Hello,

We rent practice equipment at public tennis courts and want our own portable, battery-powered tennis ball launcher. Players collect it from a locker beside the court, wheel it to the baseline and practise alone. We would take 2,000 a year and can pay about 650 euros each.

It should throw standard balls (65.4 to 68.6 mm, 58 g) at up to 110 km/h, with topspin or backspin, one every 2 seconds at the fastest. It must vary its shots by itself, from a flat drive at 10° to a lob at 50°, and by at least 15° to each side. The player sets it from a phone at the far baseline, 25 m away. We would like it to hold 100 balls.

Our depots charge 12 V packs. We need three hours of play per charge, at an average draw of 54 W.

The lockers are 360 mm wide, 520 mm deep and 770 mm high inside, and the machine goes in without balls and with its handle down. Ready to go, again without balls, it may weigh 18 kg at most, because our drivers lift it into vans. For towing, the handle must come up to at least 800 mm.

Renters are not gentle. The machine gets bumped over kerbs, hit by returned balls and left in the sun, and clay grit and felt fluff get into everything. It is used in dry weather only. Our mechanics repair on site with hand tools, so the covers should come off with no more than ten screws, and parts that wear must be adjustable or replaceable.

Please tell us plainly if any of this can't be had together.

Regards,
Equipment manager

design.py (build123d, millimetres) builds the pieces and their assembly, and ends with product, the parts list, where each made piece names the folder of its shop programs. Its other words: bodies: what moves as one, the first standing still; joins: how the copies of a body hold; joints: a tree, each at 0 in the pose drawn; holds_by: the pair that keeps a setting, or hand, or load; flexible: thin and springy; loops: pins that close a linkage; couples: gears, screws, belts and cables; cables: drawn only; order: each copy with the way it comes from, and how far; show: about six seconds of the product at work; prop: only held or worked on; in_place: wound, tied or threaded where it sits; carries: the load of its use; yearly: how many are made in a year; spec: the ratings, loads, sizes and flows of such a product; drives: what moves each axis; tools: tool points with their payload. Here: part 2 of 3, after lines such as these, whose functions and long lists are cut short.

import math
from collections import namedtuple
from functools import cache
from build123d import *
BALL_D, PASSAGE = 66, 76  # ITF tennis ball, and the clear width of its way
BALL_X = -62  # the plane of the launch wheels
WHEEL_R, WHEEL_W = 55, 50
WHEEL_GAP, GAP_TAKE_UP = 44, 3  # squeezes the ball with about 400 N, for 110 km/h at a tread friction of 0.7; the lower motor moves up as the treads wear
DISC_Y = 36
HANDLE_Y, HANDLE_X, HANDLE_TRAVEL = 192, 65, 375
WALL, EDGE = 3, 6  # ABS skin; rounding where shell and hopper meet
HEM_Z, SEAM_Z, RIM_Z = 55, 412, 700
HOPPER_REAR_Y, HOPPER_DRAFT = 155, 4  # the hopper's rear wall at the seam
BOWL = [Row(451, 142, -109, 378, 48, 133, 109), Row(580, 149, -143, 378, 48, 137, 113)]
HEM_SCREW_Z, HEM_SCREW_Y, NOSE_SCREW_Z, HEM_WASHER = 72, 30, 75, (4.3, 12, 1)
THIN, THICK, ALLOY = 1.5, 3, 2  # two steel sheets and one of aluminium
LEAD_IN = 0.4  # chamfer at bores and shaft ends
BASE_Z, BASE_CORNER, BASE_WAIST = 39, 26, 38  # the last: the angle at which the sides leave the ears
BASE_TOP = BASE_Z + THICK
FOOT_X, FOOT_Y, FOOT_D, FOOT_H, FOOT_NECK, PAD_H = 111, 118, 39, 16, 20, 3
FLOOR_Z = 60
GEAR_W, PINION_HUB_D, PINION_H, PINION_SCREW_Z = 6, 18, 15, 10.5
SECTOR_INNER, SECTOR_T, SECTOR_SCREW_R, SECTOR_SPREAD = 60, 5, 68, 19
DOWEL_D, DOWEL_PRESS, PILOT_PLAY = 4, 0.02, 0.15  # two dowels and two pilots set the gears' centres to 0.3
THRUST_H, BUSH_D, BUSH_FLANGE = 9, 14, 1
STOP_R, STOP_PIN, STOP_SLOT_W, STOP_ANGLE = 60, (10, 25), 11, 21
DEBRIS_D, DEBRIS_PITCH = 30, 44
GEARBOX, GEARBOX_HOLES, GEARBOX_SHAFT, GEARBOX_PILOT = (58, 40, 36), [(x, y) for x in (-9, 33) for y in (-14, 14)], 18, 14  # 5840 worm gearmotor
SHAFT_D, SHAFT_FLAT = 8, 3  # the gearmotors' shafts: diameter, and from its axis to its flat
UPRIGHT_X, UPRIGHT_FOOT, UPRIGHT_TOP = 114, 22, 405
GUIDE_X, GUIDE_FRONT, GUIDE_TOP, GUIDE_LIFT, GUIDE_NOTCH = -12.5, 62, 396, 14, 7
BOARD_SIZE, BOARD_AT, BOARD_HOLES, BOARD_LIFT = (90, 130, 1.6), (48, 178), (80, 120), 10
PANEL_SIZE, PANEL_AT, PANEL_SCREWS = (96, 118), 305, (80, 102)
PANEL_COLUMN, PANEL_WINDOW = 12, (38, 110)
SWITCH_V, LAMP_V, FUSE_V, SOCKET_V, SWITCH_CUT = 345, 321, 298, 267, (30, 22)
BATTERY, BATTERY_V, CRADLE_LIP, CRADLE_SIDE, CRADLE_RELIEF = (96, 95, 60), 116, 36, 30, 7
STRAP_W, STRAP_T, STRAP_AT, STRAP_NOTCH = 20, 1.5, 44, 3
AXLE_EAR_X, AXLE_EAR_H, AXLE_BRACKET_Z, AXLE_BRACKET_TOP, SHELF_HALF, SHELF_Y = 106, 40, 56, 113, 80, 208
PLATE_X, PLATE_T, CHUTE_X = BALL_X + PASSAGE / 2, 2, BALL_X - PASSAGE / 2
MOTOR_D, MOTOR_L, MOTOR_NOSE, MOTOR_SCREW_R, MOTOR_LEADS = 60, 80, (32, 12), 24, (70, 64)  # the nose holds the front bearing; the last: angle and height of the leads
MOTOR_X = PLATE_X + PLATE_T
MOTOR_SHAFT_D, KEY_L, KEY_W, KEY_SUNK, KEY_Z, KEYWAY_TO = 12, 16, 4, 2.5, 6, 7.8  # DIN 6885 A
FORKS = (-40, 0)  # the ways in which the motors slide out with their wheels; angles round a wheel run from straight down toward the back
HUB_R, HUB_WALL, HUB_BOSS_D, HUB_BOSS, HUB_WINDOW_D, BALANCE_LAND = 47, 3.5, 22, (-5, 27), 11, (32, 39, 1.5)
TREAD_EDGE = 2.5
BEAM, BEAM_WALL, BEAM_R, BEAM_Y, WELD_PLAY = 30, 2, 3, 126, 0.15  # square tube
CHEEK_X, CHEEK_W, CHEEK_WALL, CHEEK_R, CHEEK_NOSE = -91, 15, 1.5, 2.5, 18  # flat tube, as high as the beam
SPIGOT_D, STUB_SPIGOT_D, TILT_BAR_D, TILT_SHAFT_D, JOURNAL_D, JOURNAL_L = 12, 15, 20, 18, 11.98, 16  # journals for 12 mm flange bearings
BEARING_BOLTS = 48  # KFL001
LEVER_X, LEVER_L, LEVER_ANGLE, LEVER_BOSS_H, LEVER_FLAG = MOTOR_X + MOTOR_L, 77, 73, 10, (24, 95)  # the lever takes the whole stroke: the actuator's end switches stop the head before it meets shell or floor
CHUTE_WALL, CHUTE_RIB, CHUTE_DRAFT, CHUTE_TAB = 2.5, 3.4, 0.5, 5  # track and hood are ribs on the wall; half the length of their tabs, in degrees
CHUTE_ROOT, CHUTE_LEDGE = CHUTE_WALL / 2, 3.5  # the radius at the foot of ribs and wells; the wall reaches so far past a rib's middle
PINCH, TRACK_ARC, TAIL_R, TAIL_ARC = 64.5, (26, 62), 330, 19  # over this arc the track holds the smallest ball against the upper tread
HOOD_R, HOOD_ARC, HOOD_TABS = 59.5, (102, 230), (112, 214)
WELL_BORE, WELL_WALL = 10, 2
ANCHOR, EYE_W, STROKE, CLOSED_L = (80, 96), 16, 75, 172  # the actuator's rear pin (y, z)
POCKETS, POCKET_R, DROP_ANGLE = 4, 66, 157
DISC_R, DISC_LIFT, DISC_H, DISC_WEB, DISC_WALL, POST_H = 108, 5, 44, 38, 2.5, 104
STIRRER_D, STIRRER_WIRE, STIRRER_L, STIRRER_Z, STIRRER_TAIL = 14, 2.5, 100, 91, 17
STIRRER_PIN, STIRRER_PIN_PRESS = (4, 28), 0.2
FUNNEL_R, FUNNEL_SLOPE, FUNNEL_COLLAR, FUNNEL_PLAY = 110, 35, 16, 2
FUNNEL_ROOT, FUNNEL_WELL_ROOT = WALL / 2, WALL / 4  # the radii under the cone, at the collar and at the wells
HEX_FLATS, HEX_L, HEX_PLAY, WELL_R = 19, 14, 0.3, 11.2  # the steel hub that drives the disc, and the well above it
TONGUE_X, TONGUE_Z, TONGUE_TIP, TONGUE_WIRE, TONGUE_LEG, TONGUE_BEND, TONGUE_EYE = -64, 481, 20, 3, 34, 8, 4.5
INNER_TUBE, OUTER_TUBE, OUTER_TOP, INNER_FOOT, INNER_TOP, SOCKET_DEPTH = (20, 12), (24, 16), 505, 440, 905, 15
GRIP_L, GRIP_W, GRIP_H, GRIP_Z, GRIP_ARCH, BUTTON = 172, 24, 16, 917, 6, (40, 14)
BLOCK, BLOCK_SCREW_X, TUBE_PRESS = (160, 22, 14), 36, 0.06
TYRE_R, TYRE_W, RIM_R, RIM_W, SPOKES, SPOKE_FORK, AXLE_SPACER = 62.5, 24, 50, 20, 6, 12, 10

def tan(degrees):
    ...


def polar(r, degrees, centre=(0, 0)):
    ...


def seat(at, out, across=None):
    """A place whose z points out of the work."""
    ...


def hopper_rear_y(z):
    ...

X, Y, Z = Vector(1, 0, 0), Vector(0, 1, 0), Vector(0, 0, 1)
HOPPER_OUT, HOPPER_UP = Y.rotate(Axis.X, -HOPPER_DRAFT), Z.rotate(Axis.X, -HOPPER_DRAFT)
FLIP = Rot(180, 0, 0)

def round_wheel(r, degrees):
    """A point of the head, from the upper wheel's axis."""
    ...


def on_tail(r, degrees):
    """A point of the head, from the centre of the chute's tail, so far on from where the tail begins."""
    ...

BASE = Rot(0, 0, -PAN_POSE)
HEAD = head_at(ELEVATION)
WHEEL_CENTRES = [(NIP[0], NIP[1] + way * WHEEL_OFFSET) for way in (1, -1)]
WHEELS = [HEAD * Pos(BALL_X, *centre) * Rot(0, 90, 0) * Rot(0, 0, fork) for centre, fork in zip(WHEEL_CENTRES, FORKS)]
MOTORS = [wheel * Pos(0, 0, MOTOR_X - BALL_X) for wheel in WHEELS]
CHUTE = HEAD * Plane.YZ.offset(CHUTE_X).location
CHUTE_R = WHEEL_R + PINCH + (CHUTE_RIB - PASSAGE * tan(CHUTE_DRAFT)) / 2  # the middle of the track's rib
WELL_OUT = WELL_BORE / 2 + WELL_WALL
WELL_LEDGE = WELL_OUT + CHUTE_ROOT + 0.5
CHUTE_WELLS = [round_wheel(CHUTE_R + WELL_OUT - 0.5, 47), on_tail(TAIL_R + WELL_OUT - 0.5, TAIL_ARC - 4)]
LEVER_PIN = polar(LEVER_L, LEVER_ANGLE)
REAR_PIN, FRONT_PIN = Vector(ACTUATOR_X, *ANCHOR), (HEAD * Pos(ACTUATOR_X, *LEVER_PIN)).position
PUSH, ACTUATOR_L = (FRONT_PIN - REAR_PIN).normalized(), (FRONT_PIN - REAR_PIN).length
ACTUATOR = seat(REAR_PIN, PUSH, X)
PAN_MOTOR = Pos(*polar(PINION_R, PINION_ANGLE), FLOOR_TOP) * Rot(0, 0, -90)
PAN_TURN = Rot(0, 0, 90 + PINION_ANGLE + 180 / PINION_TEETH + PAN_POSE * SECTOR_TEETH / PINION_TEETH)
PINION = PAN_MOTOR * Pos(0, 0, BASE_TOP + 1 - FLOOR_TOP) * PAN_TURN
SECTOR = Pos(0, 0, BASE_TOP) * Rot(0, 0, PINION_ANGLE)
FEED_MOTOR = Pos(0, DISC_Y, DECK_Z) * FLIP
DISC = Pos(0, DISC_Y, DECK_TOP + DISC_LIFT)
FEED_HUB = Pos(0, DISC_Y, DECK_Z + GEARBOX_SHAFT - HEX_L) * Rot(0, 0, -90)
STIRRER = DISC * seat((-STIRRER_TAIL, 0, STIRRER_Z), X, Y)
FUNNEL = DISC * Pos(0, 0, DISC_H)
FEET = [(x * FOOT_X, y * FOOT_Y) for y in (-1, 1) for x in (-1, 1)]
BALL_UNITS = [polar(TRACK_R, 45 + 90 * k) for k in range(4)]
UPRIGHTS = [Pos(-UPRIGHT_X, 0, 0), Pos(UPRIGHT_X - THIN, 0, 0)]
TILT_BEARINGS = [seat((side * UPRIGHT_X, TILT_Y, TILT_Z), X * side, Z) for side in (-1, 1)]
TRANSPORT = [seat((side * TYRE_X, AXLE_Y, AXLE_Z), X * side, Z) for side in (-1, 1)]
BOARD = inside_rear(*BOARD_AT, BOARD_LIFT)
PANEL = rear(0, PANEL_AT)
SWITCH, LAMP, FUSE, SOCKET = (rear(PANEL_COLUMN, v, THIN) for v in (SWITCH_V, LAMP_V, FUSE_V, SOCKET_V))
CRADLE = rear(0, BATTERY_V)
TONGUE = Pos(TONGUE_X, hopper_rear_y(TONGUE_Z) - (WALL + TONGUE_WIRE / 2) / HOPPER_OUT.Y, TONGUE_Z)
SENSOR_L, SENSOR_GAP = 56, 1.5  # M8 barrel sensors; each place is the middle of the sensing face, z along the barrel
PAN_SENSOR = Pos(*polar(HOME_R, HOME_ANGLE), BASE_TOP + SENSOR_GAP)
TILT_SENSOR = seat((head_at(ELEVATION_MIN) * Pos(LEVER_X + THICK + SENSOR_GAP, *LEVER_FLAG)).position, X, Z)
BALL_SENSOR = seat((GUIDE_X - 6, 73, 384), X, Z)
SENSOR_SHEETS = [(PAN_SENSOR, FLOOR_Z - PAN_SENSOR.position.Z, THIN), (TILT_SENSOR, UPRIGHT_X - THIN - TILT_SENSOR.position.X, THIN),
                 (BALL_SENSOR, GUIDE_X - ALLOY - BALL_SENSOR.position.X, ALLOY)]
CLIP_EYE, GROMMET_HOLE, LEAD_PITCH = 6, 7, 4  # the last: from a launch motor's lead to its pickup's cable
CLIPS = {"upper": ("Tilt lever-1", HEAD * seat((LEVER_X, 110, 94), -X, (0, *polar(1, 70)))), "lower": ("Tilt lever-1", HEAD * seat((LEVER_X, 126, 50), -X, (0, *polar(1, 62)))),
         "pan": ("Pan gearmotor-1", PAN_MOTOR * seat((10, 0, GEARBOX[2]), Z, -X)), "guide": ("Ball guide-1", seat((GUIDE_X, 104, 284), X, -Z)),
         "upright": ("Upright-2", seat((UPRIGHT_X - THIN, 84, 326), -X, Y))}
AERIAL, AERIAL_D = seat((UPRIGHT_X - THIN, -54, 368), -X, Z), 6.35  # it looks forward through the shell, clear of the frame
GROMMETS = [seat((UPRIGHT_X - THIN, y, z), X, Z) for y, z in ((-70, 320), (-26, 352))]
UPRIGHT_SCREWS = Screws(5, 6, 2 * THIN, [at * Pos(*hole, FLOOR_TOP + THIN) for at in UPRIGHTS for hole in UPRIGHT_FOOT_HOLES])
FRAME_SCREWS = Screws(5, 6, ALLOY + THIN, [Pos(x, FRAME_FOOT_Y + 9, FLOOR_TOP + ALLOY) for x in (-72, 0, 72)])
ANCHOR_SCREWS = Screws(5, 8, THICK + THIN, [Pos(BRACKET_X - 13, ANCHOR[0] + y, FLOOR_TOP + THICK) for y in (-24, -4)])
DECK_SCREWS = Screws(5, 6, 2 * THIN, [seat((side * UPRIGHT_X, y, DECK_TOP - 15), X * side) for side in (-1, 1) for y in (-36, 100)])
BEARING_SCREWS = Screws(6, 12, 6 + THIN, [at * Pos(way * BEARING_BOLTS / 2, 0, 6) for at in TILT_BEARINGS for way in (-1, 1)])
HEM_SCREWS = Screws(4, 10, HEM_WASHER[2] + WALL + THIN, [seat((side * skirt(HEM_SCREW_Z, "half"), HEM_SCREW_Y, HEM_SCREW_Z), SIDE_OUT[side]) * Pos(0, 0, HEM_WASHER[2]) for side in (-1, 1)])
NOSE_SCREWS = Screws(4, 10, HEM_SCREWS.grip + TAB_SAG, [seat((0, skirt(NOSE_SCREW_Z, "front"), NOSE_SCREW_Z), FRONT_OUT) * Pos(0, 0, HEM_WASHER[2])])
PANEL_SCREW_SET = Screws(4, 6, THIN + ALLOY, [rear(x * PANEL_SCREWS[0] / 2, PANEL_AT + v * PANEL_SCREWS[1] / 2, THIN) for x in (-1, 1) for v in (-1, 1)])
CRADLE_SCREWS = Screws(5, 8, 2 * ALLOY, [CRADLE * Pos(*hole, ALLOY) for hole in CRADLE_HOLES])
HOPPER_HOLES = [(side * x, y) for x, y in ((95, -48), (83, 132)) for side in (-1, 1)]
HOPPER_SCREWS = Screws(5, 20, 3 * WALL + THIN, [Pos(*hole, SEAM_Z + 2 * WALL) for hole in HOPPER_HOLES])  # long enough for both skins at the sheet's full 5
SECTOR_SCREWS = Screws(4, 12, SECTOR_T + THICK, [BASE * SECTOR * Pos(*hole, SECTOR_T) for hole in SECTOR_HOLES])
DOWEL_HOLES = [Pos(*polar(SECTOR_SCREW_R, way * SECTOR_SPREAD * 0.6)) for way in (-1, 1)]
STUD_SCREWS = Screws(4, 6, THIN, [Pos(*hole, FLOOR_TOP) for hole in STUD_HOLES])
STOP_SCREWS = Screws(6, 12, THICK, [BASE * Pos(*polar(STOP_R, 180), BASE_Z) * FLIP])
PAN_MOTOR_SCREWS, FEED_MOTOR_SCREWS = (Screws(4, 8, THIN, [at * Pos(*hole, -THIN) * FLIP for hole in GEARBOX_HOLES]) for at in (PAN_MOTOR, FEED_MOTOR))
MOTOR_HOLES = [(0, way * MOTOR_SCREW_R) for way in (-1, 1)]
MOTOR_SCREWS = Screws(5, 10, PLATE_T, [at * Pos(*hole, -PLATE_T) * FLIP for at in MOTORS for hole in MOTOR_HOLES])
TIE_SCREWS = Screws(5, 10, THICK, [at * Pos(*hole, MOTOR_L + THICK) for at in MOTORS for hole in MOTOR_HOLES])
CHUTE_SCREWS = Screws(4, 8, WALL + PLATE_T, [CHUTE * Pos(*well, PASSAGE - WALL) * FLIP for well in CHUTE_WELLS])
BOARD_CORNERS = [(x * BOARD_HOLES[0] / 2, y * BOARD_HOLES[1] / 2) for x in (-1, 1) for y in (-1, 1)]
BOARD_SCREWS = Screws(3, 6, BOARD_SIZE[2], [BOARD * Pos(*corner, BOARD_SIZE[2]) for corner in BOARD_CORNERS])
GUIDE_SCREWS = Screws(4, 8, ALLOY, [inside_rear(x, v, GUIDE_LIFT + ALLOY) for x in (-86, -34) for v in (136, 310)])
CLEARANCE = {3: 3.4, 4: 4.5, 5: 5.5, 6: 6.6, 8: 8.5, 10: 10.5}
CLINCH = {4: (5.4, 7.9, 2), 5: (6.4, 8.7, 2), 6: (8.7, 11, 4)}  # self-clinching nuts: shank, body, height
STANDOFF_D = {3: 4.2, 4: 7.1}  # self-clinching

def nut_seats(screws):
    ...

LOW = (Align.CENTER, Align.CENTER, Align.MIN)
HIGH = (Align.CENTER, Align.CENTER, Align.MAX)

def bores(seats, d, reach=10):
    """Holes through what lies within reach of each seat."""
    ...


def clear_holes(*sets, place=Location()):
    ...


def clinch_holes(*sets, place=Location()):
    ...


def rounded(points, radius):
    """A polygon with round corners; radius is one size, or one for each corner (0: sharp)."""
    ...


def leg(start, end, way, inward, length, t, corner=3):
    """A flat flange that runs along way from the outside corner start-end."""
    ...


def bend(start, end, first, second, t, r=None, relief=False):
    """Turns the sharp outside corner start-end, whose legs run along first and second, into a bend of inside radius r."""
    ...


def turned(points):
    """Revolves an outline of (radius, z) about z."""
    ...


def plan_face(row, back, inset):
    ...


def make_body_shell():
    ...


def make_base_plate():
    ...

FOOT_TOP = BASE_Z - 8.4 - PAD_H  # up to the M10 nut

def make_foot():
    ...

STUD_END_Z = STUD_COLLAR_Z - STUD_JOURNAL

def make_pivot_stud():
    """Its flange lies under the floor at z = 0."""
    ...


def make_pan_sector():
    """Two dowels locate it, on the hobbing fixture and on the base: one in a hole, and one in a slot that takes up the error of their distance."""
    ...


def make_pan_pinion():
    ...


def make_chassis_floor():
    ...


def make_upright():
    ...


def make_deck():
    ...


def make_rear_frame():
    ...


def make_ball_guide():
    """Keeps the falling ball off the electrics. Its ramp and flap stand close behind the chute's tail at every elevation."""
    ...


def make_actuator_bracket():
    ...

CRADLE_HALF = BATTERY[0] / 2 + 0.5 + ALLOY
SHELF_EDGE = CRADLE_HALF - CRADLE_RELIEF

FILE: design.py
def make_battery_cradle():
    """A strap goes round pack and shelf, and lies in the shelf's two notches."""
    half, height, depth = CRADLE_HALF, BATTERY[1] - 4, BATTERY[2] + 1 + 2 * ALLOY
    with BuildPart() as cradle:
        with BuildSketch():
            right = [(SHELF_EDGE, 0), (SHELF_EDGE, CRADLE_LIP), (half, CRADLE_LIP), (half, height)]
            add(rounded(right + [(-x, y) for x, y in right[::-1]], [0, 1.5, 0, 0, 0, 0, 1.5, 0]))
        extrude(amount=ALLOY)
        ends = [Vector(side * SHELF_EDGE, 0, 0) for side in (-1, 1)]
        leg(*ends, Z, Y, depth, ALLOY, 0)
        leg(*(end + Z * depth for end in ends), Y, -Z, CRADLE_LIP, ALLOY, 8)
        bend(*ends, Y, Z, ALLOY)
        bend(*(end + Z * depth for end in ends), Y, -Z, ALLOY)
        for side in (-1, 1):
            ends = [(side * half, y, 0) for y in (CRADLE_LIP, height)]
            leg(*ends, Z, X * -side, CRADLE_SIDE, ALLOY, 8)
            bend(*ends, Z, X * -side, ALLOY)
        with BuildSketch(Plane.XZ):
            with Locations((-SHELF_EDGE, STRAP_AT), (SHELF_EDGE, STRAP_AT)):
                RectangleRounded(2 * STRAP_NOTCH, STRAP_W + 4, 1.5)
        extrude(amount=-ALLOY, mode=Mode.SUBTRACT)
        clear_holes(CRADLE_SCREWS, place=CRADLE)
    return cradle.part


def make_power_panel():
    with BuildPart() as panel:
        with BuildSketch():
            RectangleRounded(*PANEL_SIZE, 6)
            with Locations((-PANEL_COLUMN, SWITCH_V - PANEL_AT)):
                Rectangle(*(size + 0.2 for size in SWITCH_CUT), mode=Mode.SUBTRACT)  # snap-in rocker switch, 30 x 22 once coated
        extrude(amount=THIN)
        for at, d in ((LAMP, 8.3), (FUSE, 15.3), (SOCKET, 21.3)):
            bores([PANEL.inverse() * at], d)
        clear_holes(PANEL_SCREW_SET, place=PANEL)
    return panel.part


def make_main_board():
    with BuildPart() as board:
        with BuildSketch():
            Rectangle(*BOARD_SIZE[:2])
            with Locations(*BOARD_CORNERS):
                Circle(1.6, mode=Mode.SUBTRACT)
        extrude(amount=BOARD_SIZE[2])
    return board.part


# ================================================================ head
# A welded yoke. Beam and shaft pass through head plate and lever, and each motor is screwed to both, so recoil and squeeze load the plates in their planes.
# The beam goes on behind the lower wheel to the cheek, which reaches forward to the left bearing.
# The hood keeps the falling ball off the upper wheel. The chute's track then holds it lightly against that wheel, which rolls it into the gap at any elevation.
def arc_of(on, r, start, end):
    return Edge.make_three_point_arc(*(on(r, angle) for angle in (start, (start + end) / 2, end)))


def chute_tabs(width):
    """They locate the chute in the head plate, and hold the free edges of track and hood."""
    with BuildSketch() as tabs:
        for angle in HOOD_TABS:
            SlotArc(arc_of(round_wheel, HOOD_R, angle - CHUTE_TAB, angle + CHUTE_TAB), width)
        SlotArc(arc_of(round_wheel, CHUTE_R, TRACK_ARC[1] - CHUTE_TAB, TRACK_ARC[1]), width)
    return tabs.sketch


CHUTE_TIP = CHUTE_RIB - 2 * PASSAGE * tan(CHUTE_DRAFT)  # a rib's thickness at the head plate


def yoke_holes(shaft_d):
    """For the shaft, for the beam that clocks the plate, and for the motors' screws. The lower motor's stand at the lower end of their slots."""
    with BuildSketch() as holes:
        Circle(shaft_d / 2 + WELD_PLAY)
        with Locations((BEAM_Y, 0)):
            RectangleRounded(BEAM + 2 * WELD_PLAY, BEAM + 2 * WELD_PLAY, BEAM_R)
        upper, lower = ([polar(MOTOR_SCREW_R, fork + turn, centre) for turn in (0, 180)] for centre, fork in zip(WHEEL_CENTRES, FORKS))
        with Locations(*upper):
            Circle(CLEARANCE[5] / 2)
        with Locations(*[(y, z + GAP_TAKE_UP / 2) for y, z in lower]):
            SlotCenterToCenter(GAP_TAKE_UP, CLEARANCE[5], rotation=90)
    return holes.sketch


YOKE_FOOT = [(-16, 18), (-16, -14), (14, -37), (92, -37), (BEAM_Y + BEAM / 2 + 5, -BEAM / 2 - 5)]  # the edge that both plates share


def make_head_plate():
    """The right wall of the ball's way. Each motor's nose slides into a fork."""
    with BuildPart() as plate:
        with BuildSketch(Plane.YZ.offset(PLATE_X)):
            tail = [round_wheel(CHUTE_R + 17, 48), on_tail(TAIL_R + 16, TAIL_ARC - 3.6), on_tail(TAIL_R - 1, TAIL_ARC + 0.3)]
            hood = [round_wheel(HOOD_R + 9, angle) for angle in (168, 200, 228)]
            horn = [round_wheel(40, FORKS[0] - 50), round_wheel(32, FORKS[0] - 24), round_wheel(38, FORKS[0] + 22), (30, 44)]
            add(rounded([*YOKE_FOOT, *tail, *hood, *horn], [16, 16, 10, 20, 8, 40, 6, 3, 60, 60, 8, 20, 6, 4, 20]))
            add(yoke_holes(SPIGOT_D), mode=Mode.SUBTRACT)
            add(chute_tabs(CHUTE_TIP + 0.4), mode=Mode.SUBTRACT)
            for centre, fork, past in zip(WHEEL_CENTRES, FORKS, (0, GAP_TAKE_UP)):
                with Locations(polar((100 - past) / 2, fork - 90, centre)):
                    SlotCenterToCenter(100 + past, MOTOR_NOSE[0] + 2 * WELD_PLAY, rotation=fork - 90, mode=Mode.SUBTRACT)
            with Locations(*[round_wheel(r, angle) for r, angle in ((92, 14), (92, 39), (92, 64), (96, 87), (104, 107))]):
                Circle(DEBRIS_D / 2, mode=Mode.SUBTRACT)
        extrude(amount=PLATE_T)
        clinch_holes(CHUTE_SCREWS, place=HEAD)
    return plate.part


def make_tilt_lever():
    """It ties the motors' rear ends together. The actuator pushes on its boss, and the home sensor reads its front edge."""
    with BuildPart() as lever:
        with BuildSketch(Plane.YZ.offset(LEVER_X)):
            front = [(LEVER_FLAG[0] - 5, 162), (LEVER_FLAG[0] - 5, LEVER_FLAG[1] - 6), (LEVER_PIN[0] - 18, LEVER_PIN[1] + 8)]
            add(rounded([*YOKE_FOOT, (YOKE_FOOT[-1][0], 22), (118, 112), *front], [16, 16, 10, 20, 8, 20, 14, 12, 6, 14]))
            add(yoke_holes(TILT_SHAFT_D), mode=Mode.SUBTRACT)
            add(rounded([(24, -8), (98, -8), (98, 50), (90, 100), (48, 100), (48, 50), (24, 34)], 10), mode=Mode.SUBTRACT)
            with Locations(LEVER_PIN):
                Circle(SPIGOT_D / 2 + WELD_PLAY, mode=Mode.SUBTRACT)
        extrude(amount=THICK)
    return lever.part


def box_tube(width, height, wall, r, length):
    with BuildPart() as tube:
        with BuildSketch():
            RectangleRounded(width, height, r)
            RectangleRounded(width - 2 * wall, height - 2 * wall, r - wall, mode=Mode.SUBTRACT)
        extrude(amount=length)
    return tube.part


BEAM_L, CHEEK_L = LEVER_X + 2 * THICK - CHEEK_X, CHEEK_NOSE + BEAM_Y + BEAM / 2
CHEEK_BORE = seat((0, CHEEK_W / 2, CHEEK_NOSE), Y)


def make_head_beam():
    return box_tube(BEAM, BEAM, BEAM_WALL, BEAM_R, BEAM_L)


def make_head_cheek():
    """The stub is welded into both of its walls."""
    with BuildPart() as cheek:
        add(box_tube(BEAM, CHEEK_W, CHEEK_WALL, CHEEK_R, CHEEK_L))
        bores([CHEEK_BORE], STUB_SPIGOT_D, BEAM)
    return cheek.part


SHOULDER_X = UPRIGHT_X + 1  # where the inner rings of the tilt bearings begin
# Diameter and end of each step, from the spigot on
SHAFT_STEPS = [(SPIGOT_D, PLATE_T), (TILT_BAR_D, LEVER_X - PLATE_X), (TILT_SHAFT_D, SHOULDER_X - PLATE_X)]
STUB_STEPS = [(STUB_SPIGOT_D - 0.1, CHEEK_W), (TILT_SHAFT_D, SHOULDER_X + CHEEK_X)]
BOSS_STEPS = [(SPIGOT_D, THICK), (TILT_BAR_D, THICK + LEVER_BOSS_H)]


def stepped(steps):
    """The outline of a turned bar with a lead-in at its first end."""
    (d, _), starts = steps[0], [LEAD_IN] + [end for _, end in steps]
    return [(0, 0), (d / 2 - LEAD_IN, 0), *((d / 2, z) for (d, end), start in zip(steps, starts) for z in (start, end))]


def journal(steps):
    """A stepped bar that ends in a bearing's journal."""
    *body, (r, shoulder) = stepped(steps)
    end = shoulder + JOURNAL_L
    return [*body, (r, shoulder - 1.5), (r - 1.5, shoulder), (JOURNAL_D / 2, shoulder), (JOURNAL_D / 2, end - 0.8), (JOURNAL_D / 2 - 0.8, end), (0, end)]


def make_tilt_shaft():
    """Its shoulders space the two plates a motor's length apart."""
    with BuildPart() as shaft:
        turned(journal(SHAFT_STEPS))
    return shaft.part


def make_tilt_stub():
    with BuildPart() as stub:
        turned(journal(STUB_STEPS))
    return stub.part


def make_lever_boss():
    with BuildPart() as boss:
        *body, (r, top) = stepped(BOSS_STEPS)
        turned([*body, (r, top - LEAD_IN), (r - LEAD_IN, top), (0, top)])
        Hole(3)  # M6
    return boss.part


def chute_wells():
    """The hollows, open toward the left, at whose ends the chute's screws sit."""
    depth = CHUTE_WALL + PASSAGE - WALL
    with BuildPart() as wells:
        with Locations(*[(*well, -CHUTE_WALL) for well in CHUTE_WELLS]):
            Cone(WELL_BORE / 2, WELL_BORE / 2 - depth * tan(CHUTE_DRAFT), depth, align=LOW)
    return wells.part


def make_chute():
    """Its wall lies under z = 0; x and y are the head's y and z."""
    with BuildPart() as chute:
        with BuildSketch():
            back = [arc_of(round_wheel, CHUTE_R + CHUTE_LEDGE, TRACK_ARC[0] - 1.5, TRACK_ARC[1]), arc_of(on_tail, TAIL_R + CHUTE_LEDGE, 0, TAIL_ARC + 0.7)]
            brow, throat = arc_of(round_wheel, HOOD_R + CHUTE_LEDGE, 178, HOOD_ARC[1] + 3.5), arc_of(round_wheel, HOOD_R - 14, HOOD_ARC[1] + 3.5, 10)
            mouth = Wire.make_polygon([throat @ 1, round_wheel(CHUTE_R - 14, 5), back[0] @ 0], close=False)
            add(Face(Wire([*back, Edge.make_line(back[1] @ 1, brow @ 0), brow, Edge.make_line(brow @ 1, throat @ 0), throat, *mouth.edges()])))
            with Locations(*CHUTE_WELLS):
                Circle(WELL_LEDGE)
        extrude(amount=CHUTE_WALL, dir=-Z)
        for line in ([arc_of(round_wheel, CHUTE_R, *TRACK_ARC), arc_of(on_tail, TAIL_R, 0, TAIL_ARC)], [arc_of(round_wheel, HOOD_R, *HOOD_ARC)]):
            extrude(Face(Wire(line).offset_2d(CHUTE_RIB / 2)), PASSAGE, dir=Z, taper=CHUTE_DRAFT)
        with Locations(*CHUTE_WELLS):
            Cone(WELL_OUT, WELL_OUT - PASSAGE * tan(CHUTE_DRAFT), PASSAGE, align=LOW)
        inside = chute.faces().filter_by(Plane.XY).group_by(Axis.Z)[1].face()
        fillet([edge for foot in inside.inner_wires() for edge in foot.edges()], CHUTE_ROOT)
        extrude(Pos(0, 0, PASSAGE) * chute_tabs(CHUTE_TIP - 0.2), PLATE_T, dir=Z)
        add(chute_wells(), mode=Mode.SUBTRACT)
        bores([Pos(*well, PASSAGE) for well in CHUTE_WELLS], CLEARANCE[4])
    return chute.part


def launch_hub_body(rim, bore):
    """rim: its outside, from left to right; bore: from right to left. The driver reaches the motor's screws through the web."""
    half, web, boss, inner, (land_in, land_out, land) = WHEEL_W / 2, HUB_WALL / 2, HUB_BOSS_D / 2, HUB_R - HUB_WALL - 0.6, BALANCE_LAND
    corners = [(boss + 0.6, -web), (inner, -web), (inner, web), (boss + 0.6, web)]
    lands = [(land_in - land, -web), (land_in, -web - land), (land_out, -web - land), (land_out + land, -web)]
    outline = [(boss + 0.4, HUB_BOSS[0]), corners[0], *lands, corners[1], (inner + 0.6, -half), *rim, (inner + 0.6, half), *corners[2:], (boss, bore[0][1]), *bore]
    with BuildPart() as hub:
        revolve(Plane.XZ * rounded(outline, [1.5 if point in corners else 0 for point in outline]), Axis.Z)
        with PolarLocations(MOTOR_SCREW_R, 4):
            for way in (LOW, HIGH):
                Cone(*(HUB_WINDOW_D / 2 + grow for grow in ((0, 0.1) if way is LOW else (0.1, 0))), web, align=way, mode=Mode.SUBTRACT)
    return hub.part


def make_launch_hub():
    """Rim and bore are turned together. With its tread on, the wheel is balanced to grade G6.3 by spotting the land on its web."""
    r, (low, high) = MOTOR_SHAFT_D / 2, HUB_BOSS
    with BuildPart() as hub:
        add(launch_hub_body([(HUB_R, -WHEEL_W / 2), (HUB_R, WHEEL_W / 2)], [(r + LEAD_IN, high), (r + 0.005, high - LEAD_IN), (r + 0.005, low)]))
        Box(KEYWAY_TO, KEY_W, 2 * high, align=(Align.MIN, Align.CENTER, Align.CENTER), mode=Mode.SUBTRACT)
    return hub.part


def make_launch_tread():
    """High-grip natural rubber of 50 Shore A."""
    with BuildPart() as tread:
        half = WHEEL_W / 2
        revolve(Plane.XZ * rounded([(HUB_R, -half), (HUB_R, half), (WHEEL_R, half), (WHEEL_R, -half)], [0, 0, TREAD_EDGE, TREAD_EDGE]), Axis.Z)
    return tread.part


# ================================================================ feeder
POCKET_CENTRES = [polar(POCKET_R, 45 + 360 * k / POCKETS) for k in range(POCKETS)]
DISC_SEAT = GEARBOX_SHAFT - THIN - DISC_LIFT  # the end of the shaft, from the disc's underside


def make_feed_hub():
    with BuildPart() as hub:
        with BuildSketch():
            RegularPolygon(HEX_FLATS / 2, 6, major_radius=False)
        extrude(amount=HEX_L)
        Hole(SHAFT_D / 2)
        Cone(SHAFT_D / 2 + LEAD_IN, SHAFT_D / 2, LEAD_IN, align=LOW, mode=Mode.SUBTRACT)
        bores([seat((0, HEX_FLATS / 2, HEX_L / 2), Y)], 5, HEX_FLATS / 2)  # M5
    return hub.part


def disc_dish():
    """The room above the disc: its dish, the four pockets and the well for the screw."""
    r, floor = PASSAGE / 2, DISC_SEAT + DISC_WALL
    with BuildPart() as room:
        turned([(0, floor), (WELL_R, floor), (WELL_R + 0.6, DISC_WEB), (DISC_R - 3.2, DISC_WEB), (DISC_R - DISC_WALL, DISC_H), (0, DISC_H)])
        with Locations(*POCKET_CENTRES):
            Cone(r - 1, r, DISC_WEB, align=LOW)
    return room.part


def feed_disc_moulding():
    r, web, boss = PASSAGE / 2 + DISC_WALL, DISC_WEB - DISC_WALL, WELL_R + DISC_WALL
    with BuildPart() as disc:
        turned([(0, 0), (boss, 0), (boss + 0.8, web), (DISC_R - 1, web), (DISC_R, DISC_H), (0, DISC_H)])
        with Locations(*POCKET_CENTRES):
            Cone(r - 1, r, web, align=LOW)
        add(disc_dish(), mode=Mode.SUBTRACT)
        # The well rises into a post for the stirrer. Low ribs between the pockets nudge the balls in
        turned([(WELL_R + 0.6, DISC_WEB), (boss + 1.6, DISC_WEB), (boss + 0.9, POST_H), (WELL_R + 1.2, POST_H)])
        with BuildPart(mode=Mode.PRIVATE) as rib:
            with BuildSketch(Plane.YZ.offset(boss)):
                add(rounded([(-1.2, DISC_WEB - 1), (1.2, DISC_WEB - 1), (0.8, DISC_H - 1), (-0.8, DISC_H - 1)], 0))
            extrude(amount=DISC_R - boss - 2)
        with PolarLocations(0, POCKETS):
            add(rib.part)
        with BuildSketch():  # the socket for the hub, whose draft is its lead-in
            RegularPolygon((HEX_FLATS + HEX_PLAY) / 2 + DISC_SEAT * tan(1), 6, major_radius=False, rotation=30)
        extrude(amount=DISC_SEAT, taper=1, mode=Mode.SUBTRACT)
        bores([Pos(0, 0, DISC_SEAT)], CLEARANCE[4], DISC_WALL)
    return disc.part


# The stirrer lies in both walls of the post, and a pin goes across through its coils: each hole's mouth and size
POST_HOLES = [(seat((STIRRER_TAIL, 0, STIRRER_Z), X), STIRRER_D), (seat((0, STIRRER_TAIL, STIRRER_Z), Y), STIRRER_PIN[0] - STIRRER_PIN_PRESS)]


def make_feed_disc():
    with BuildPart() as disc:
        add(feed_disc_moulding())
        for at, d in POST_HOLES:
            bores([at], d, 2 * STIRRER_TAIL)
    return disc.part


FUNNEL_FOOT = SEAM_Z + WALL - FUNNEL.position.Z
FUNNEL_WELLS = [(x, y - DISC_Y) for x, y in HOPPER_HOLES]


def funnel_room(drop=0):
    """The room above the funnel and in its four wells; with drop, that room and a wall of such a thickness round it."""
    reach, under = 2 * FUNNEL_R, drop / math.cos(math.radians(FUNNEL_SLOPE))
    top, lip = (reach - FUNNEL_R) * tan(FUNNEL_SLOPE), drop * tan(FUNNEL_SLOPE) - under
    with BuildPart() as room:
        outline = [(0, -FUNNEL_COLLAR), (FUNNEL_R - 0.3 + drop * 0.9, -FUNNEL_COLLAR), (FUNNEL_R + drop, lip), (reach, top - under), (0, top - under)]
        revolve(Plane.XZ * rounded(outline, [0, 0, FUNNEL_ROOT + WALL - drop, 0, 0]), Axis.Z)
        with Locations(*[(*well, FUNNEL_FOOT + WALL - drop) for well in FUNNEL_WELLS]):
            Cone(WELL_BORE / 2 + 0.5 + drop * 0.7, WELL_BORE / 2 + 1.5 + drop * 0.7, 1.8 * -FUNNEL_FOOT, align=LOW)
        if drop:
            fillet(room.edges(Select.NEW), FUNNEL_WELL_ROOT)
    return room.part


def make_funnel():
    """A cone from the hopper's walls down to the disc's rim, which is at z = 0. It stands on four wells, through which the hopper is screwed down."""
    with BuildPart() as funnel:
        with BuildSketch(Plane.XY.offset(FUNNEL_FOOT)):
            with Locations((0, -DISC_Y)):
                add(plan_face(BOWL[0], hopper_rear_y(FUNNEL.position.Z - WALL), WALL + FUNNEL_PLAY))
        extrude(amount=-3 * FUNNEL_FOOT, dir=Z)
        add(funnel_room(WALL), mode=Mode.INTERSECT)
        add(funnel_room(), mode=Mode.SUBTRACT)
        clear_holes(HOPPER_SCREWS, place=FUNNEL)
    return funnel.part


TONGUE_L, TONGUE_TURN = TONGUE.position.Y - TONGUE_TIP, 90 - HOPPER_DRAFT


def make_separator():
    """A spring wire over the drop hole holds the next ball back, and gives way to every side. Two screws clamp its eye to the hopper's rear wall."""
    with BuildPart() as tongue:
        with BuildLine():
            stem = FilletPolyline((0, -TONGUE_L, 0), (0, 0, 0), HOPPER_UP * TONGUE_LEG, radius=TONGUE_BEND)
            eye = TangentArc(stem @ 1, stem @ 1 + X * 2 * TONGUE_EYE, tangent=HOPPER_UP)
            Line(eye @ 1, eye @ 1 - HOPPER_UP * (TONGUE_LEG - TONGUE_BEND))
        with BuildSketch(Plane.XZ.offset(TONGUE_L)):
            Circle(TONGUE_WIRE / 2)
        sweep()
    return tongue.part


# ================================================================ transport wheels
def rim_outline():
    """The rim's outside, with a ridge that keys the tyre."""
    half, r = RIM_W / 2, RIM_R - 0.2
    return [(r, -half), (RIM_R, -1.2), (RIM_R + 3, -1), (RIM_R + 3, 1), (RIM_R, 1.2), (r, half)]


def make_transport_hub():
    half, rim, seat_r, seat_z = TYRE_W / 2, RIM_R - 3, 10.9, TYRE_W / 2 - 7.1  # press seats for 608 bearings, whose inner rings and spacer the axle screw clamps
    with BuildPart() as hub:
        turned([(rim + 0.2, -RIM_W / 2), *rim_outline(), (rim + 0.2, RIM_W / 2), (rim, 0)])
        bore = [(seat_r + 0.5, half), (seat_r, half - 0.5), (seat_r, seat_z), (9.7, seat_z)]
        turned([(13.6, -half), (13.8, 0), (13.6, half), *bore, (9.5, 0), *((r, -z) for r, z in bore[::-1])])
        for k in range(SPOKES):
            for way in (-1, 1):
                a, b = Vector(polar(12.6, 360 * k / SPOKES + way * 11)), Vector(polar(rim + 1.2, 360 * k / SPOKES + way * SPOKE_FORK))
                spoke = rounded([(0.8, -9), (1.2, 0), (0.8, 9), (-0.8, 9), (-1.2, 0), (-0.8, -9)], 0)
                extrude(Plane(a, x_dir=Z.cross(b - a), z_dir=b - a) * spoke, (b - a).length)
    return hub.part


def make_transport_tyre():
    half = TYRE_W / 2
    with BuildPart() as tyre:
        with BuildSketch(Plane.XZ):
            with BuildLine():
                seat_line = Polyline(*rim_outline())
                flanks = [Line(seat_line @ end, (RIM_R + 0.5, way * half)) for end, way in ((0, -1), (1, 1))]
                ThreePointArc(flanks[0] @ 1, (TYRE_R, 0), flanks[1] @ 1)
            make_face()
        revolve(axis=Axis.Z)
    return tyre.part


# ================================================================ bought parts
@cache
def make_screw(d, length, head="button"):
    with BuildPart() as screw:
        across, height = {"button": {3: (5.7, 1.65), 4: (7.6, 2.2), 5: (9.5, 2.75), 6: (10.5, 3.3), 8: (14, 4.4)}, "pan": {3: (5.6, 2.4), 4: (8, 3.1), 5: (9.5, 3.7)}}[head][d]
        r, tip = across / 2, min(0.12 * d, 0.6)
        crown = {"button": [(r, 0.15 * height), (0.9 * r, 0.4 * height), (0.42 * r, height)], "pan": [(r, 0.45 * height), (0.6 * r, height)]}[head]
        turned([(0, -length), (d / 2 - tip, -length), (d / 2, tip - length), (d / 2, 0), (r, 0), *crown, (0, height)])
        with BuildSketch(Plane.XY.offset(height)):
            if head == "pan":
                Rectangle(d, d / 4)
                Rectangle(d / 4, d)
            else:
                RegularPolygon(0.31 * d, 6, major_radius=False)
        extrude(amount=-0.6 * height, mode=Mode.SUBTRACT)
    return screw.part


@cache
def make_set_screw(d, length):
    with BuildPart() as screw:
        turned([(0, -length), (d / 2 - 0.45, -length), (d / 2, 0.45 - length), (d / 2, 0), (0, 0)])
        with BuildSketch():
            RegularPolygon(d / 4, 6, major_radius=False)
        extrude(amount=-d / 2, mode=Mode.SUBTRACT)
    return screw.part


@cache
def make_nut(d, flats, height, collar=0):
    with BuildPart() as nut:
        with BuildSketch():
            RegularPolygon(flats / 2, 6, major_radius=False)
        extrude(amount=height)
        if collar:
            turned([(0, height), (0.47 * flats, height), (0.4 * flats, height + collar), (0, height + collar)])
        Hole(d / 2)
    return nut.part


def make_lock_nut(d):
    return make_nut(d, *{5: (8, 4.7, 1.5), 6: (10, 5.2, 1.8), 8: (13, 6.8, 2.4)}[d])


def make_hex_bolt(d, length, flats, height):
    with BuildPart() as bolt:
        with BuildSketch():
            RegularPolygon(flats / 2, 6, major_radius=False)
        extrude(amount=height)
        Cylinder(d / 2, length, align=HIGH)
    return bolt.part


@cache
def make_ring(bore, outside, height):
    with BuildPart() as part:
        Cylinder(outside / 2, height, align=LOW)
        if bore:
            Hole(bore / 2)
    return part.part


@cache
def make_clinch_nut(d):
    shank, body, height = CLINCH[d]
    with BuildPart() as nut:
        turned([(d / 2, -0.9), (shank / 2, -0.9), (shank / 2, 0), (body / 2, 0), (body / 2, height), (d / 2, height)])
    return nut.part


def make_shoulder_screw():
    """ISO 7379, 8 x 16 with M6; z = 0 is the end of the shoulder."""
    with BuildPart() as screw:
        turned([(0, -11), (3, -11), (3, 0), (3.99, 0), (3.99, EYE_W), (6.5, EYE_W), (6.5, EYE_W + 5.5), (0, EYE_W + 5.5)])
        with BuildSketch(Plane.XY.offset(EYE_W + 5.5)):
            RegularPolygon(2, 6, major_radius=False)
        extrude(amount=-3, mode=Mode.SUBTRACT)
    return screw.part


def make_foot_pad():
    with BuildPart() as pad:
        Cone(16, 19, PAD_H, align=HIGH)
    return pad.part

def make_pivot_bush():
    with BuildPart() as bush:
        turned([(6.01, -BUSH_FLANGE), (10, -BUSH_FLANGE), (10, 0), (BUSH_D / 2 + 0.02, 0), (BUSH_D / 2 + 0.02, THICK), (6.01, THICK)])
    return bush.part


def make_ball_unit():
    height = FLOOR_Z - BASE_TOP
    with BuildPart() as unit:
        turned([(0, -11), (3, -11), (3, 0), (12, 0), (12, height - 7), (8, height - 4), (0, height - 4)])
        with Locations((0, 0, height - 7.5)):
            Sphere(7.5)
    return unit.part


def make_gearmotor():
    """5840 worm gearmotor with a Hall encoder; its face lies on z = 0 and its shaft points down."""
    length, width, height = GEARBOX
    with BuildPart() as case:
        with BuildSketch():
            with Locations((length / 2 - width / 2, 0)):
                RectangleRounded(length, width, 5)
        extrude(amount=height)
        with Locations(seat((length - width / 2, 0, height / 2 + 1), X)):
            Cylinder(15.5, 57, align=LOW)
            Cylinder(13, 66, align=LOW)
        Cylinder(GEARBOX_PILOT / 2, THIN, align=HIGH)
        bores([Pos(0, 0, 0)], SHAFT_D + 0.06, 24)
        bores([Pos(*hole) for hole in GEARBOX_HOLES], 4, 9)
    return case.part


def make_gearmotor_shaft():
    with BuildPart() as shaft:
        with Locations((0, 0, -GEARBOX_SHAFT)):
            Cylinder(SHAFT_D / 2 - 0.005, GEARBOX_SHAFT + 24, align=LOW)
            chamfer(shaft.edges().sort_by(Axis.Z)[0], LEAD_IN)
            with Locations((SHAFT_FLAT, 0)):
                Box(2, SHAFT_D, GEARBOX_SHAFT - 2, align=(Align.MIN, Align.CENTER, Align.MIN), mode=Mode.SUBTRACT)
            Cylinder(2, 12, align=LOW, mode=Mode.SUBTRACT)  # M4
    return shaft.part


MOTOR_COLLAR = MOTOR_X - BALL_X - HUB_BOSS[1]  # the end screw draws the hub against this shoulder
MOTOR_SHAFT = MOTOR_X - BALL_X - HUB_BOSS[0] - 0.5
MOTOR_OUTLET = seat((*polar(MOTOR_D / 2 + 3, MOTOR_LEADS[0]), MOTOR_LEADS[1]), (*polar(1, MOTOR_LEADS[0]), 0), Z)
KEY = seat((MOTOR_SHAFT_D / 2 - KEY_SUNK, 0, KEY_Z + BALL_X - MOTOR_X), X, Z)


def armature(play=0):
    """The rotor's outline from its collar on."""
    r, end = MOTOR_SHAFT_D / 2, MOTOR_L - 2
    return [(radius + play, z) for radius, z in ((8, -4), (r, -4), (r, 12), (19, 12), (19, end - 10), (r, end - 10), (r, end))] + [(0, end)]


def make_launch_motor():
    """The can with its magnets and end bells; its face lies on z = 0 and its shaft points down."""
    r, (nose, reach) = MOTOR_D / 2, MOTOR_NOSE
    with BuildPart() as can:
        turned([(0, MOTOR_L), (r - 1, MOTOR_L), (r, MOTOR_L - 1), (r, 1), (r - 1, 0), (nose / 2, 0), (nose / 2, 1 - reach), (nose / 2 - 1, -reach), (8.03, -reach), *armature(0.03)])
        bores([Pos(*hole, z) for hole in MOTOR_HOLES for z in (0, MOTOR_L)], 5)
        with Locations(MOTOR_OUTLET):
            Box(14, 8, 5, align=HIGH)
    return can.part


def make_launch_rotor():
    r = MOTOR_SHAFT_D / 2 - 0.005
    with BuildPart() as rotor:
        turned([(0, -MOTOR_SHAFT), (r - LEAD_IN, -MOTOR_SHAFT), (r, LEAD_IN - MOTOR_SHAFT), (r, -MOTOR_COLLAR), (8, -MOTOR_COLLAR), *armature()])
        add(KEY * make_key(), mode=Mode.SUBTRACT)
        bores([Pos(0, 0, -MOTOR_SHAFT)], 4, 12)  # M4
    return rotor.part


def make_key():
    with BuildPart() as key:
        with BuildSketch():
            SlotOverall(KEY_L, KEY_W)
        extrude(amount=KEY_W)
    return key.part


ROD_L = STROKE + 50


def make_actuator_body():
    """Its rear eye lies at the origin, and the rod leaves along z."""
    with BuildPart() as body:
        with BuildSketch(Plane.YZ):
            with Locations((0, 7)):
                SlotCenterToCenter(14, 18, rotation=90)
        extrude(amount=EYE_W / 2 - 0.1, both=True)
        with BuildSketch(Plane.XY.offset(14)):
            with Locations((0, 17)):
                RectangleRounded(34, 62, 12)
        extrude(amount=28)
        with Locations((0, 0, 42)):
            Cylinder(11, CLOSED_L - 62, align=LOW)
            with Locations((0, 32)):
                Cylinder(14, 62, align=LOW)
        with Locations((0, 0, CLOSED_L - ROD_L)):
            Cylinder(9.1, STROKE + 12, align=LOW, mode=Mode.SUBTRACT)
            Cylinder(7.95, 120, align=LOW, mode=Mode.SUBTRACT)
        bores([seat((0, 0, 0), X)], 8.1)
    return body.part


def make_actuator_rod():
    """Its eye lies at the origin."""
    with BuildPart() as rod:
        turned([(0, -ROD_L), (9, -ROD_L), (9, 12 - ROD_L), (7.9, 12 - ROD_L), (7.9, 8), (6.9, 9), (0, 9)])
        bores([seat((0, 0, 0), X)], 8.1)
    return rod.part


def make_bearing_housing():
    with BuildPart() as housing:
        with BuildSketch():
            half = BEARING_BOLTS / 2 + 17
            add(rounded([(half, 0), (0, 22), (-half, 0), (0, -22)], [7.5, 19, 7.5, 19]))
        extrude(amount=6)
        Cylinder(17, 12, align=LOW)
        Hole(9)
        bores([Pos(way * BEARING_BOLTS / 2, 0) for way in (-1, 1)], 7)
    return housing.part


def make_sensor():
    with BuildPart() as sensor:
        turned([(0, 0), (4, 0), (4, SENSOR_L), (2.5, SENSOR_L), (2.5, SENSOR_L + 2), (0, SENSOR_L + 2)])
    return sensor.part


def make_switch():
    length, width = SWITCH_CUT
    with BuildPart() as switch:
        Box(length + 2, width + 3, 2, align=LOW)
        Box(length - 0.2, width - 0.2, 18, align=HIGH)
        with Locations((0, 0, -18)):
            with GridLocations(12, 0, 2, 1):
                Box(0.8, 6.3, 9, align=HIGH)
        with BuildSketch(Plane.XZ):
            Polygon((-12, 2), (12, 2), (12, 7), (0, 4), (-12, 4), align=None)
        extrude(amount=9, both=True)
        with BuildSketch(Plane.XZ):  # its two spring catches
            Polygon((-length / 2 - 0.7, -THIN), (0.1 - length / 2, -8), (length / 2 - 0.1, -8), (length / 2 + 0.7, -THIN), align=None)
        extrude(amount=4, both=True)
    return switch.part


def make_panel_fitting(d, flange, proud, deep):
    """A lamp, fuse holder or socket: a flange on the panel's face, and a threaded barrel with two tags behind it."""
    with BuildPart() as fitting:
        turned([(0, -deep), (d / 2, -deep), (d / 2, 0), (flange / 2, 0), (flange / 2, 2), (d / 2, 2), (d / 2, proud - 1), (d / 2 - 1, proud), (0, proud)])
        with Locations((-d / 5, 0, -deep), (d / 5, 0, -deep)):
            Box(0.8, min(0.4 * d, 6.3), 5, align=HIGH)
    return fitting.part


def make_plug():
    with BuildPart() as plug:
        turned([(10.5, 0), (12.5, 0), (12.5, 14), (10, 14), (10, 34), (6, 44), (0, 44), (0, 7), (10.5, 7)])
    return plug.part


def make_aerial():
    """A rubber stub on a bulkhead socket, whose thread points down."""
    with BuildPart() as aerial:
        turned([(0, -7), (AERIAL_D / 2, -7), (AERIAL_D / 2, 0), (4.5, 0), (4.5, 12), (3, 44), (0, 44)])
    return aerial.part


def make_stirrer():
    with BuildPart() as stirrer:
        add(make_ring(STIRRER_D - 2 * STIRRER_WIRE, STIRRER_D - 0.1, STIRRER_L))
        bores([seat((0, 0, STIRRER_TAIL), X)], STIRRER_PIN[0] + 0.1)
    return stirrer.part


def make_cable_clip():
    with BuildPart() as clip:
        Box(16, 16, 2, align=LOW)
        with BuildSketch(Plane.YZ):
            with Locations((0, CLIP_EYE)):
                Circle(5.2)
                Circle(4, mode=Mode.SUBTRACT)
                Rectangle(1.5, 6, align=(Align.CENTER, Align.MIN), mode=Mode.SUBTRACT)
        extrude(amount=4, both=True)
    return clip.part


def make_grommet():
    r = GROMMET_HOLE / 2
    with BuildPart() as grommet:
        turned([(2, -2), (r + 0.5, -2), (r + 1.5, 0), (r, 0), (r, THIN), (r + 1.5, THIN), (r + 0.5, THIN + 2), (2, THIN + 2)])
    return grommet.part


def make_battery():
    with BuildPart() as pack:
        Box(*BATTERY, align=(Align.CENTER, Align.MIN, Align.MIN))
        fillet(pack.edges(), 4)
        Box(14, BATTERY[1], 4, align=(Align.CENTER, Align.MIN, Align.MIN), mode=Mode.SUBTRACT)
    return pack.part


def make_battery_strap():
    """It lies round the pack's rounded corners and under the cradle's shelf."""
    x, edge = BATTERY[0] / 2, SHELF_EDGE - STRAP_NOTCH
    right = [(edge + 1, 0), (x, ALLOY + 1), (x, ALLOY + BATTERY[1])]
    loop = rounded(right + [(-x, y) for x, y in right[::-1]], [2, 2, 4, 4, 2, 2])
    with BuildPart() as strap:
        with BuildSketch(Plane.XY.offset(STRAP_AT - STRAP_W / 2)):
            add(Face(loop.outer_wire().offset_2d(STRAP_T), [loop.outer_wire()]))
            with Locations((0, right[-1][1] + 1.5 * STRAP_T)):
                Rectangle(BATTERY[0] - 20, STRAP_T)  # the overlap that closes it
        extrude(amount=STRAP_W, dir=Z)
    return strap.part


def make_outer_tube():
    with BuildPart() as tube:
        foot = AXLE_BRACKET_Z + THICK
        with BuildSketch(Plane.XY.offset(foot)):
            RectangleRounded(*OUTER_TUBE, 4)
        extrude(amount=OUTER_TOP - foot)
        for top, length, play in ((OUTER_TOP, 15, 0.3), (OUTER_TOP - 15, HANDLE_TRAVEL + 50, 2)):
            with BuildSketch(Plane.XY.offset(top)):
                RectangleRounded(INNER_TUBE[0] + play, INNER_TUBE[1] + play, 3)
            extrude(amount=-length, mode=Mode.SUBTRACT)
    return tube.part


def make_inner_tube():
    with BuildPart() as tube:
        with BuildSketch(Plane.XY.offset(INNER_FOOT)):
            RectangleRounded(*INNER_TUBE, 3)
            RectangleRounded(INNER_TUBE[0] - 3, INNER_TUBE[1] - 3, 2, mode=Mode.SUBTRACT)
            with GridLocations(9, INNER_TUBE[1], 2, 2):
                Circle(0.8, mode=Mode.SUBTRACT)
        extrude(amount=INNER_TOP + SOCKET_DEPTH - INNER_FOOT)
        with BuildSketch(Plane.XY.offset(INNER_FOOT)):  # the slider that holds the lock pin
            RectangleRounded(INNER_TUBE[0] + 1.7, INNER_TUBE[1] + 1.7, 3)
        extrude(amount=OUTER_TOP - 15 - INNER_FOOT)
    return tube.part


def make_handle_block():
    with BuildPart() as block:
        with BuildSketch():
            RectangleRounded(*BLOCK[:2], 5)
            with GridLocations(2 * HANDLE_X, 0, 2, 1):
                RectangleRounded(*(size - TUBE_PRESS for size in OUTER_TUBE), 4 - TUBE_PRESS / 2, mode=Mode.SUBTRACT)
        extrude(amount=BLOCK[2])
        bores([Pos(side * BLOCK_SCREW_X, 3) for side in (-1, 1)], CLEARANCE[5], BLOCK[2])
    return block.part


GRIP_TOP = GRIP_Z + GRIP_H + GRIP_ARCH


def make_grip():
    half = GRIP_L / 2
    with BuildPart() as grip:
        with BuildSketch(Plane.XZ):
            with BuildLine():
                under = ThreePointArc((6 - half, GRIP_Z), (0, GRIP_Z + GRIP_ARCH - 2), (half - 6, GRIP_Z))
                over = ThreePointArc((-half, GRIP_Z + GRIP_H), (0, GRIP_TOP), (half, GRIP_Z + GRIP_H))
                for end, side in ((0, -1), (1, 1)):
                    Polyline(under @ end, (side * half, GRIP_Z + 7), over @ end)
            make_face()
        extrude(amount=GRIP_W / 2, both=True)
        long = grip.edges().filter_by(GeomType.CIRCLE).sort_by(Axis.Z)
        fillet(long[:2], 6)
        fillet(grip.edges().filter_by(GeomType.CIRCLE).sort_by(Axis.Z)[-2:], 2)
        with BuildSketch(Plane.XY.offset(INNER_TOP)):
            RectangleRounded(GRIP_L - 1, GRIP_W + 1, GRIP_W / 2 - 1)
        extrude(amount=GRIP_TOP - INNER_TOP + 1, mode=Mode.INTERSECT)
        for side in (-1, 1):
            for z, grow in ((INNER_TOP, 1.5), (GRIP_Z + 9, 5)):
                with BuildSketch(Plane.XY.offset(z)):
                    with Locations((side * HANDLE_X, 0)):
                        RectangleRounded(INNER_TUBE[0] + grow, INNER_TUBE[1] + 1.6 * grow, 4)
            loft()
        with BuildSketch(Plane.XY.offset(INNER_TOP)):
            with GridLocations(2 * HANDLE_X, 0, 2, 1):
                RectangleRounded(*(size - TUBE_PRESS for size in INNER_TUBE), 3 - TUBE_PRESS / 2)
        extrude(amount=SOCKET_DEPTH, mode=Mode.SUBTRACT)
        for grow, height in ((0, 10), (3, 2.2)):  # for the button and its retaining flange
            with BuildSketch(Plane.XY.offset(GRIP_TOP - 8)):
                SlotOverall(BUTTON[0] + grow, BUTTON[1] + grow)
            extrude(amount=height, mode=Mode.SUBTRACT)
    return grip.part


def make_button():
    with BuildPart() as button:
        for grow, height in ((-0.6, 10), (2.4, 2)):
            with BuildSketch(Plane.XY.offset(GRIP_TOP - 8)):
                SlotOverall(BUTTON[0] + grow, BUTTON[1] + grow)
            extrude(amount=height)
        fillet(button.faces().sort_by(Axis.Z)[-1].edges(), 1)
    return button.part


def make_ball():
    with BuildPart() as ball:
        Sphere(BALL_D / 2)
    return ball.part


def screws_of(screws, head="button"):
    return [at * make_screw(screws.d, screws.length, head) for at in screws.seats]


def nuts_of(screws):
    return [at * make_clinch_nut(screws.d) for at in nut_seats(screws)]


def each(places, piece):
    return [at * piece for at in places]


def raised(places, z):
    return [at * Pos(0, 0, z) for at in places]


if __name__ == "__main__":
    HANDLE = Pos(0, HANDLE_Y, 0)
    tubes = [HANDLE * Pos(side * HANDLE_X, 0, 0) for side in (-1, 1)]
    feet = [BASE * Pos(*foot) for foot in FEET]
    ball_units = [BASE * Pos(*unit, BASE_TOP) for unit in BALL_UNITS]
    pivot_end = FLOOR_Z + STUD_END_Z
    dowels = [BASE * SECTOR * hole * Pos(0, 0, -THICK) for hole in DOWEL_HOLES]
    pins = [seat(pin - X * EYE_W / 2, X) for pin in (REAR_PIN, FRONT_PIN)]
    wheel_bearings = [at * Pos(0, 0, z) for at in TRANSPORT for z in (-TYRE_W / 2, TYRE_W / 2 - 7)]
    assembly = Compound(children=[
        BASE * make_base_plate(),  # Base plate-1
        *each(raised(feet, PAD_H), make_foot()),  # Foot
        *each(raised(feet, PAD_H), make_foot_pad()),  # Foot pad
        *each(raised(feet, BASE_TOP), make_hex_bolt(10, 30, 16, 6.4)),  # Foot bolt
        *each(raised(feet, PAD_H + FOOT_TOP), make_nut(10, 16, 8.4)),  # Foot nut
        *each(ball_units, make_ball_unit()),  # Ball unit
        *each([at * Pos(0, 0, -THICK) * FLIP for at in ball_units], make_lock_nut(6)),  # Ball unit nut
        Pos(0, 0, BASE_Z) * make_pivot_bush(),  # Pivot bush-1
        BASE * SECTOR * make_pan_sector(),  # Pan sector-1
        *each(dowels, make_ring(0, DOWEL_D, THICK + SECTOR_T)),  # Sector dowel
        *screws_of(SECTOR_SCREWS),  # Sector screw
        *nuts_of(SECTOR_SCREWS),  # Sector nut
        nut_seats(STOP_SCREWS)[0] * make_ring(STOP_SCREWS.d, *STOP_PIN),  # Stop pin-1
        screws_of(STOP_SCREWS)[0],  # Stop screw-1
        Pos(0, 0, BASE_TOP) * make_ring(13, 26, THRUST_H - 2.5),  # Thrust cage-1
        Pos(0, 0, BASE_TOP + THRUST_H - 2.5) * make_ring(12, 26, 2.5),  # Thrust washer-1
        Pos(0, 0, FLOOR_Z) * make_pivot_stud(),  # Pivot stud-1
        *screws_of(STUD_SCREWS),  # Stud screw
        Pos(0, 0, pivot_end) * FLIP * make_ring(8.4, 24, 2),  # Pivot washer-1
        Pos(0, 0, pivot_end - 2) * FLIP * make_lock_nut(8),  # Pivot nut-1
        Pos() * make_chassis_floor(),  # Chassis floor-1
        PAN_MOTOR * make_gearmotor(),  # Pan gearmotor-1
        PAN_MOTOR * PAN_TURN * make_gearmotor_shaft(),  # Pan shaft-1
        *screws_of(PAN_MOTOR_SCREWS),  # Pan motor screw
        PINION * make_pan_pinion(),  # Pan pinion-1
        PINION * seat((SHAFT_FLAT + 6, 0, PINION_SCREW_Z), X) * make_set_screw(5, 6),  # Pinion set screw-1
        *each(UPRIGHTS, make_upright()),  # Upright
        *screws_of(UPRIGHT_SCREWS),  # Upright screw
        *nuts_of(UPRIGHT_SCREWS),  # Upright nut
        Pos() * make_actuator_bracket(),  # Actuator bracket-1
        *screws_of(ANCHOR_SCREWS),  # Anchor screw
        *nuts_of(ANCHOR_SCREWS),  # Anchor nut
        HEAD * make_head_plate(),  # Head plate-1
        HEAD * seat((PLATE_X, 0, 0), X) * make_tilt_shaft(),  # Tilt shaft-1
        HEAD * make_tilt_lever(),  # Tilt lever-1
        HEAD * seat((LEVER_X, *LEVER_PIN), X) * make_lever_boss(),  # Lever boss-1
        HEAD * seat((CHEEK_X, BEAM_Y, 0), X, Y) * make_head_beam(),  # Head beam-1
        HEAD * seat((CHEEK_X - CHEEK_W / 2, -CHEEK_NOSE, 0), Y, Z) * make_head_cheek(),  # Head cheek-1
        HEAD * seat((CHEEK_X, 0, 0), -X) * make_tilt_stub(),  # Tilt stub-1
        CHUTE * make_chute(),  # Chute-1
        *screws_of(CHUTE_SCREWS),  # Chute screw
        *nuts_of(CHUTE_SCREWS),  # Chute nut
        *each(MOTORS, make_launch_motor()),  # Launch motor
        *each(MOTORS, make_launch_rotor()),  # Launch rotor
        *screws_of(MOTOR_SCREWS),  # Motor screw
        *screws_of(TIE_SCREWS),  # Tie screw
        *each([at * KEY for at in MOTORS], make_key()),  # Hub key
        *each(WHEELS, make_launch_hub()),  # Launch hub
        *each(WHEELS, make_launch_tread()),  # Launch tread
        *each([wheel * Pos(0, 0, HUB_BOSS[0]) * FLIP for wheel in WHEELS], make_ring(4.3, 20, 1.5)),  # Hub washer
        *each([wheel * Pos(0, 0, HUB_BOSS[0] - 1.5) * FLIP for wheel in WHEELS], make_screw(4, 10)),  # Hub screw
        *each(TILT_BEARINGS, make_bearing_housing()),  # Tilt bearing
        *each(raised(TILT_BEARINGS, SHOULDER_X - UPRIGHT_X), make_ring(12, 18, JOURNAL_L)),  # Tilt bearing ring
        *screws_of(BEARING_SCREWS),  # Bearing screw
        *nuts_of(BEARING_SCREWS),  # Bearing nut
        ACTUATOR * make_actuator_body(),  # Tilt actuator-1
        ACTUATOR * Pos(0, 0, ACTUATOR_L) * make_actuator_rod(),  # Actuator rod-1
        *each(pins, make_shoulder_screw()),  # Actuator pin
        pins[0] * Pos(0, 0, -THICK) * FLIP * make_lock_nut(6),  # Actuator pin nut-1
        Pos() * make_rear_frame(),  # Rear frame-1
        *screws_of(FRAME_SCREWS),  # Frame screw
        *nuts_of(FRAME_SCREWS),  # Frame nut
        Pos() * make_ball_guide(),  # Ball guide-1
        *each(raised(GUIDE_SCREWS.seats, -ALLOY - GUIDE_LIFT), make_ring(4, STANDOFF_D[4], GUIDE_LIFT)),  # Guide standoff
        *screws_of(GUIDE_SCREWS),  # Guide screw
        BOARD * make_main_board(),  # Main board-1
        *each([BOARD * Pos(*corner, -BOARD_LIFT) for corner in BOARD_CORNERS], make_ring(3, STANDOFF_D[3], BOARD_LIFT)),  # Board standoff
        *screws_of(BOARD_SCREWS, "pan"),  # Board screw
        *each([PAN_SENSOR, TILT_SENSOR], make_sensor()),  # Home sensor
        BALL_SENSOR * make_sensor(),  # Ball sensor-1
        *each([at * Pos(0, 0, z) for at, sheet, t in SENSOR_SHEETS for z in (sheet - 4, sheet + t)], make_nut(8, 13, 4)),  # Sensor nut
        *each([at for _, at in CLIPS.values()], make_cable_clip()),  # Cable clip
        *each(GROMMETS, make_grommet()),  # Grommet
        AERIAL * make_aerial(),  # Aerial-1
        AERIAL * Pos(0, 0, -THIN) * FLIP * make_nut(AERIAL_D, 8, 2),  # Aerial nut-1
        Pos() * make_deck(),  # Deck-1
        *screws_of(DECK_SCREWS),  # Deck screw
        *nuts_of(DECK_SCREWS),  # Deck nut
        FEED_MOTOR * make_gearmotor(),  # Feed gearmotor-1
        FEED_MOTOR * make_gearmotor_shaft(),  # Feed shaft-1
        *screws_of(FEED_MOTOR_SCREWS),  # Feed motor screw
        FEED_HUB * make_feed_hub(),  # Feed hub-1
        FEED_HUB * seat((0, SHAFT_FLAT + 6, HEX_L / 2), Y) * make_set_screw(5, 6),  # Feed set screw-1
        DISC * make_feed_disc(),  # Feed disc-1
        DISC * Pos(0, 0, DISC_SEAT + DISC_WALL) * make_screw(4, 10),  # Disc screw-1
        STIRRER * make_stirrer(),  # Stirrer-1
        STIRRER * seat((-STIRRER_PIN[1] / 2, 0, STIRRER_TAIL), X) * make_ring(0, *STIRRER_PIN),  # Stirrer pin-1
        Pos() * make_body_shell(),  # Body shell-1
        *screws_of(HEM_SCREWS, "pan") + screws_of(NOSE_SCREWS, "pan"),  # Hem screw
        *each(raised(HEM_SCREWS.seats + NOSE_SCREWS.seats, -HEM_WASHER[2]), make_ring(*HEM_WASHER)),  # Hem washer
        *nuts_of(HEM_SCREWS) + nuts_of(NOSE_SCREWS),  # Hem nut
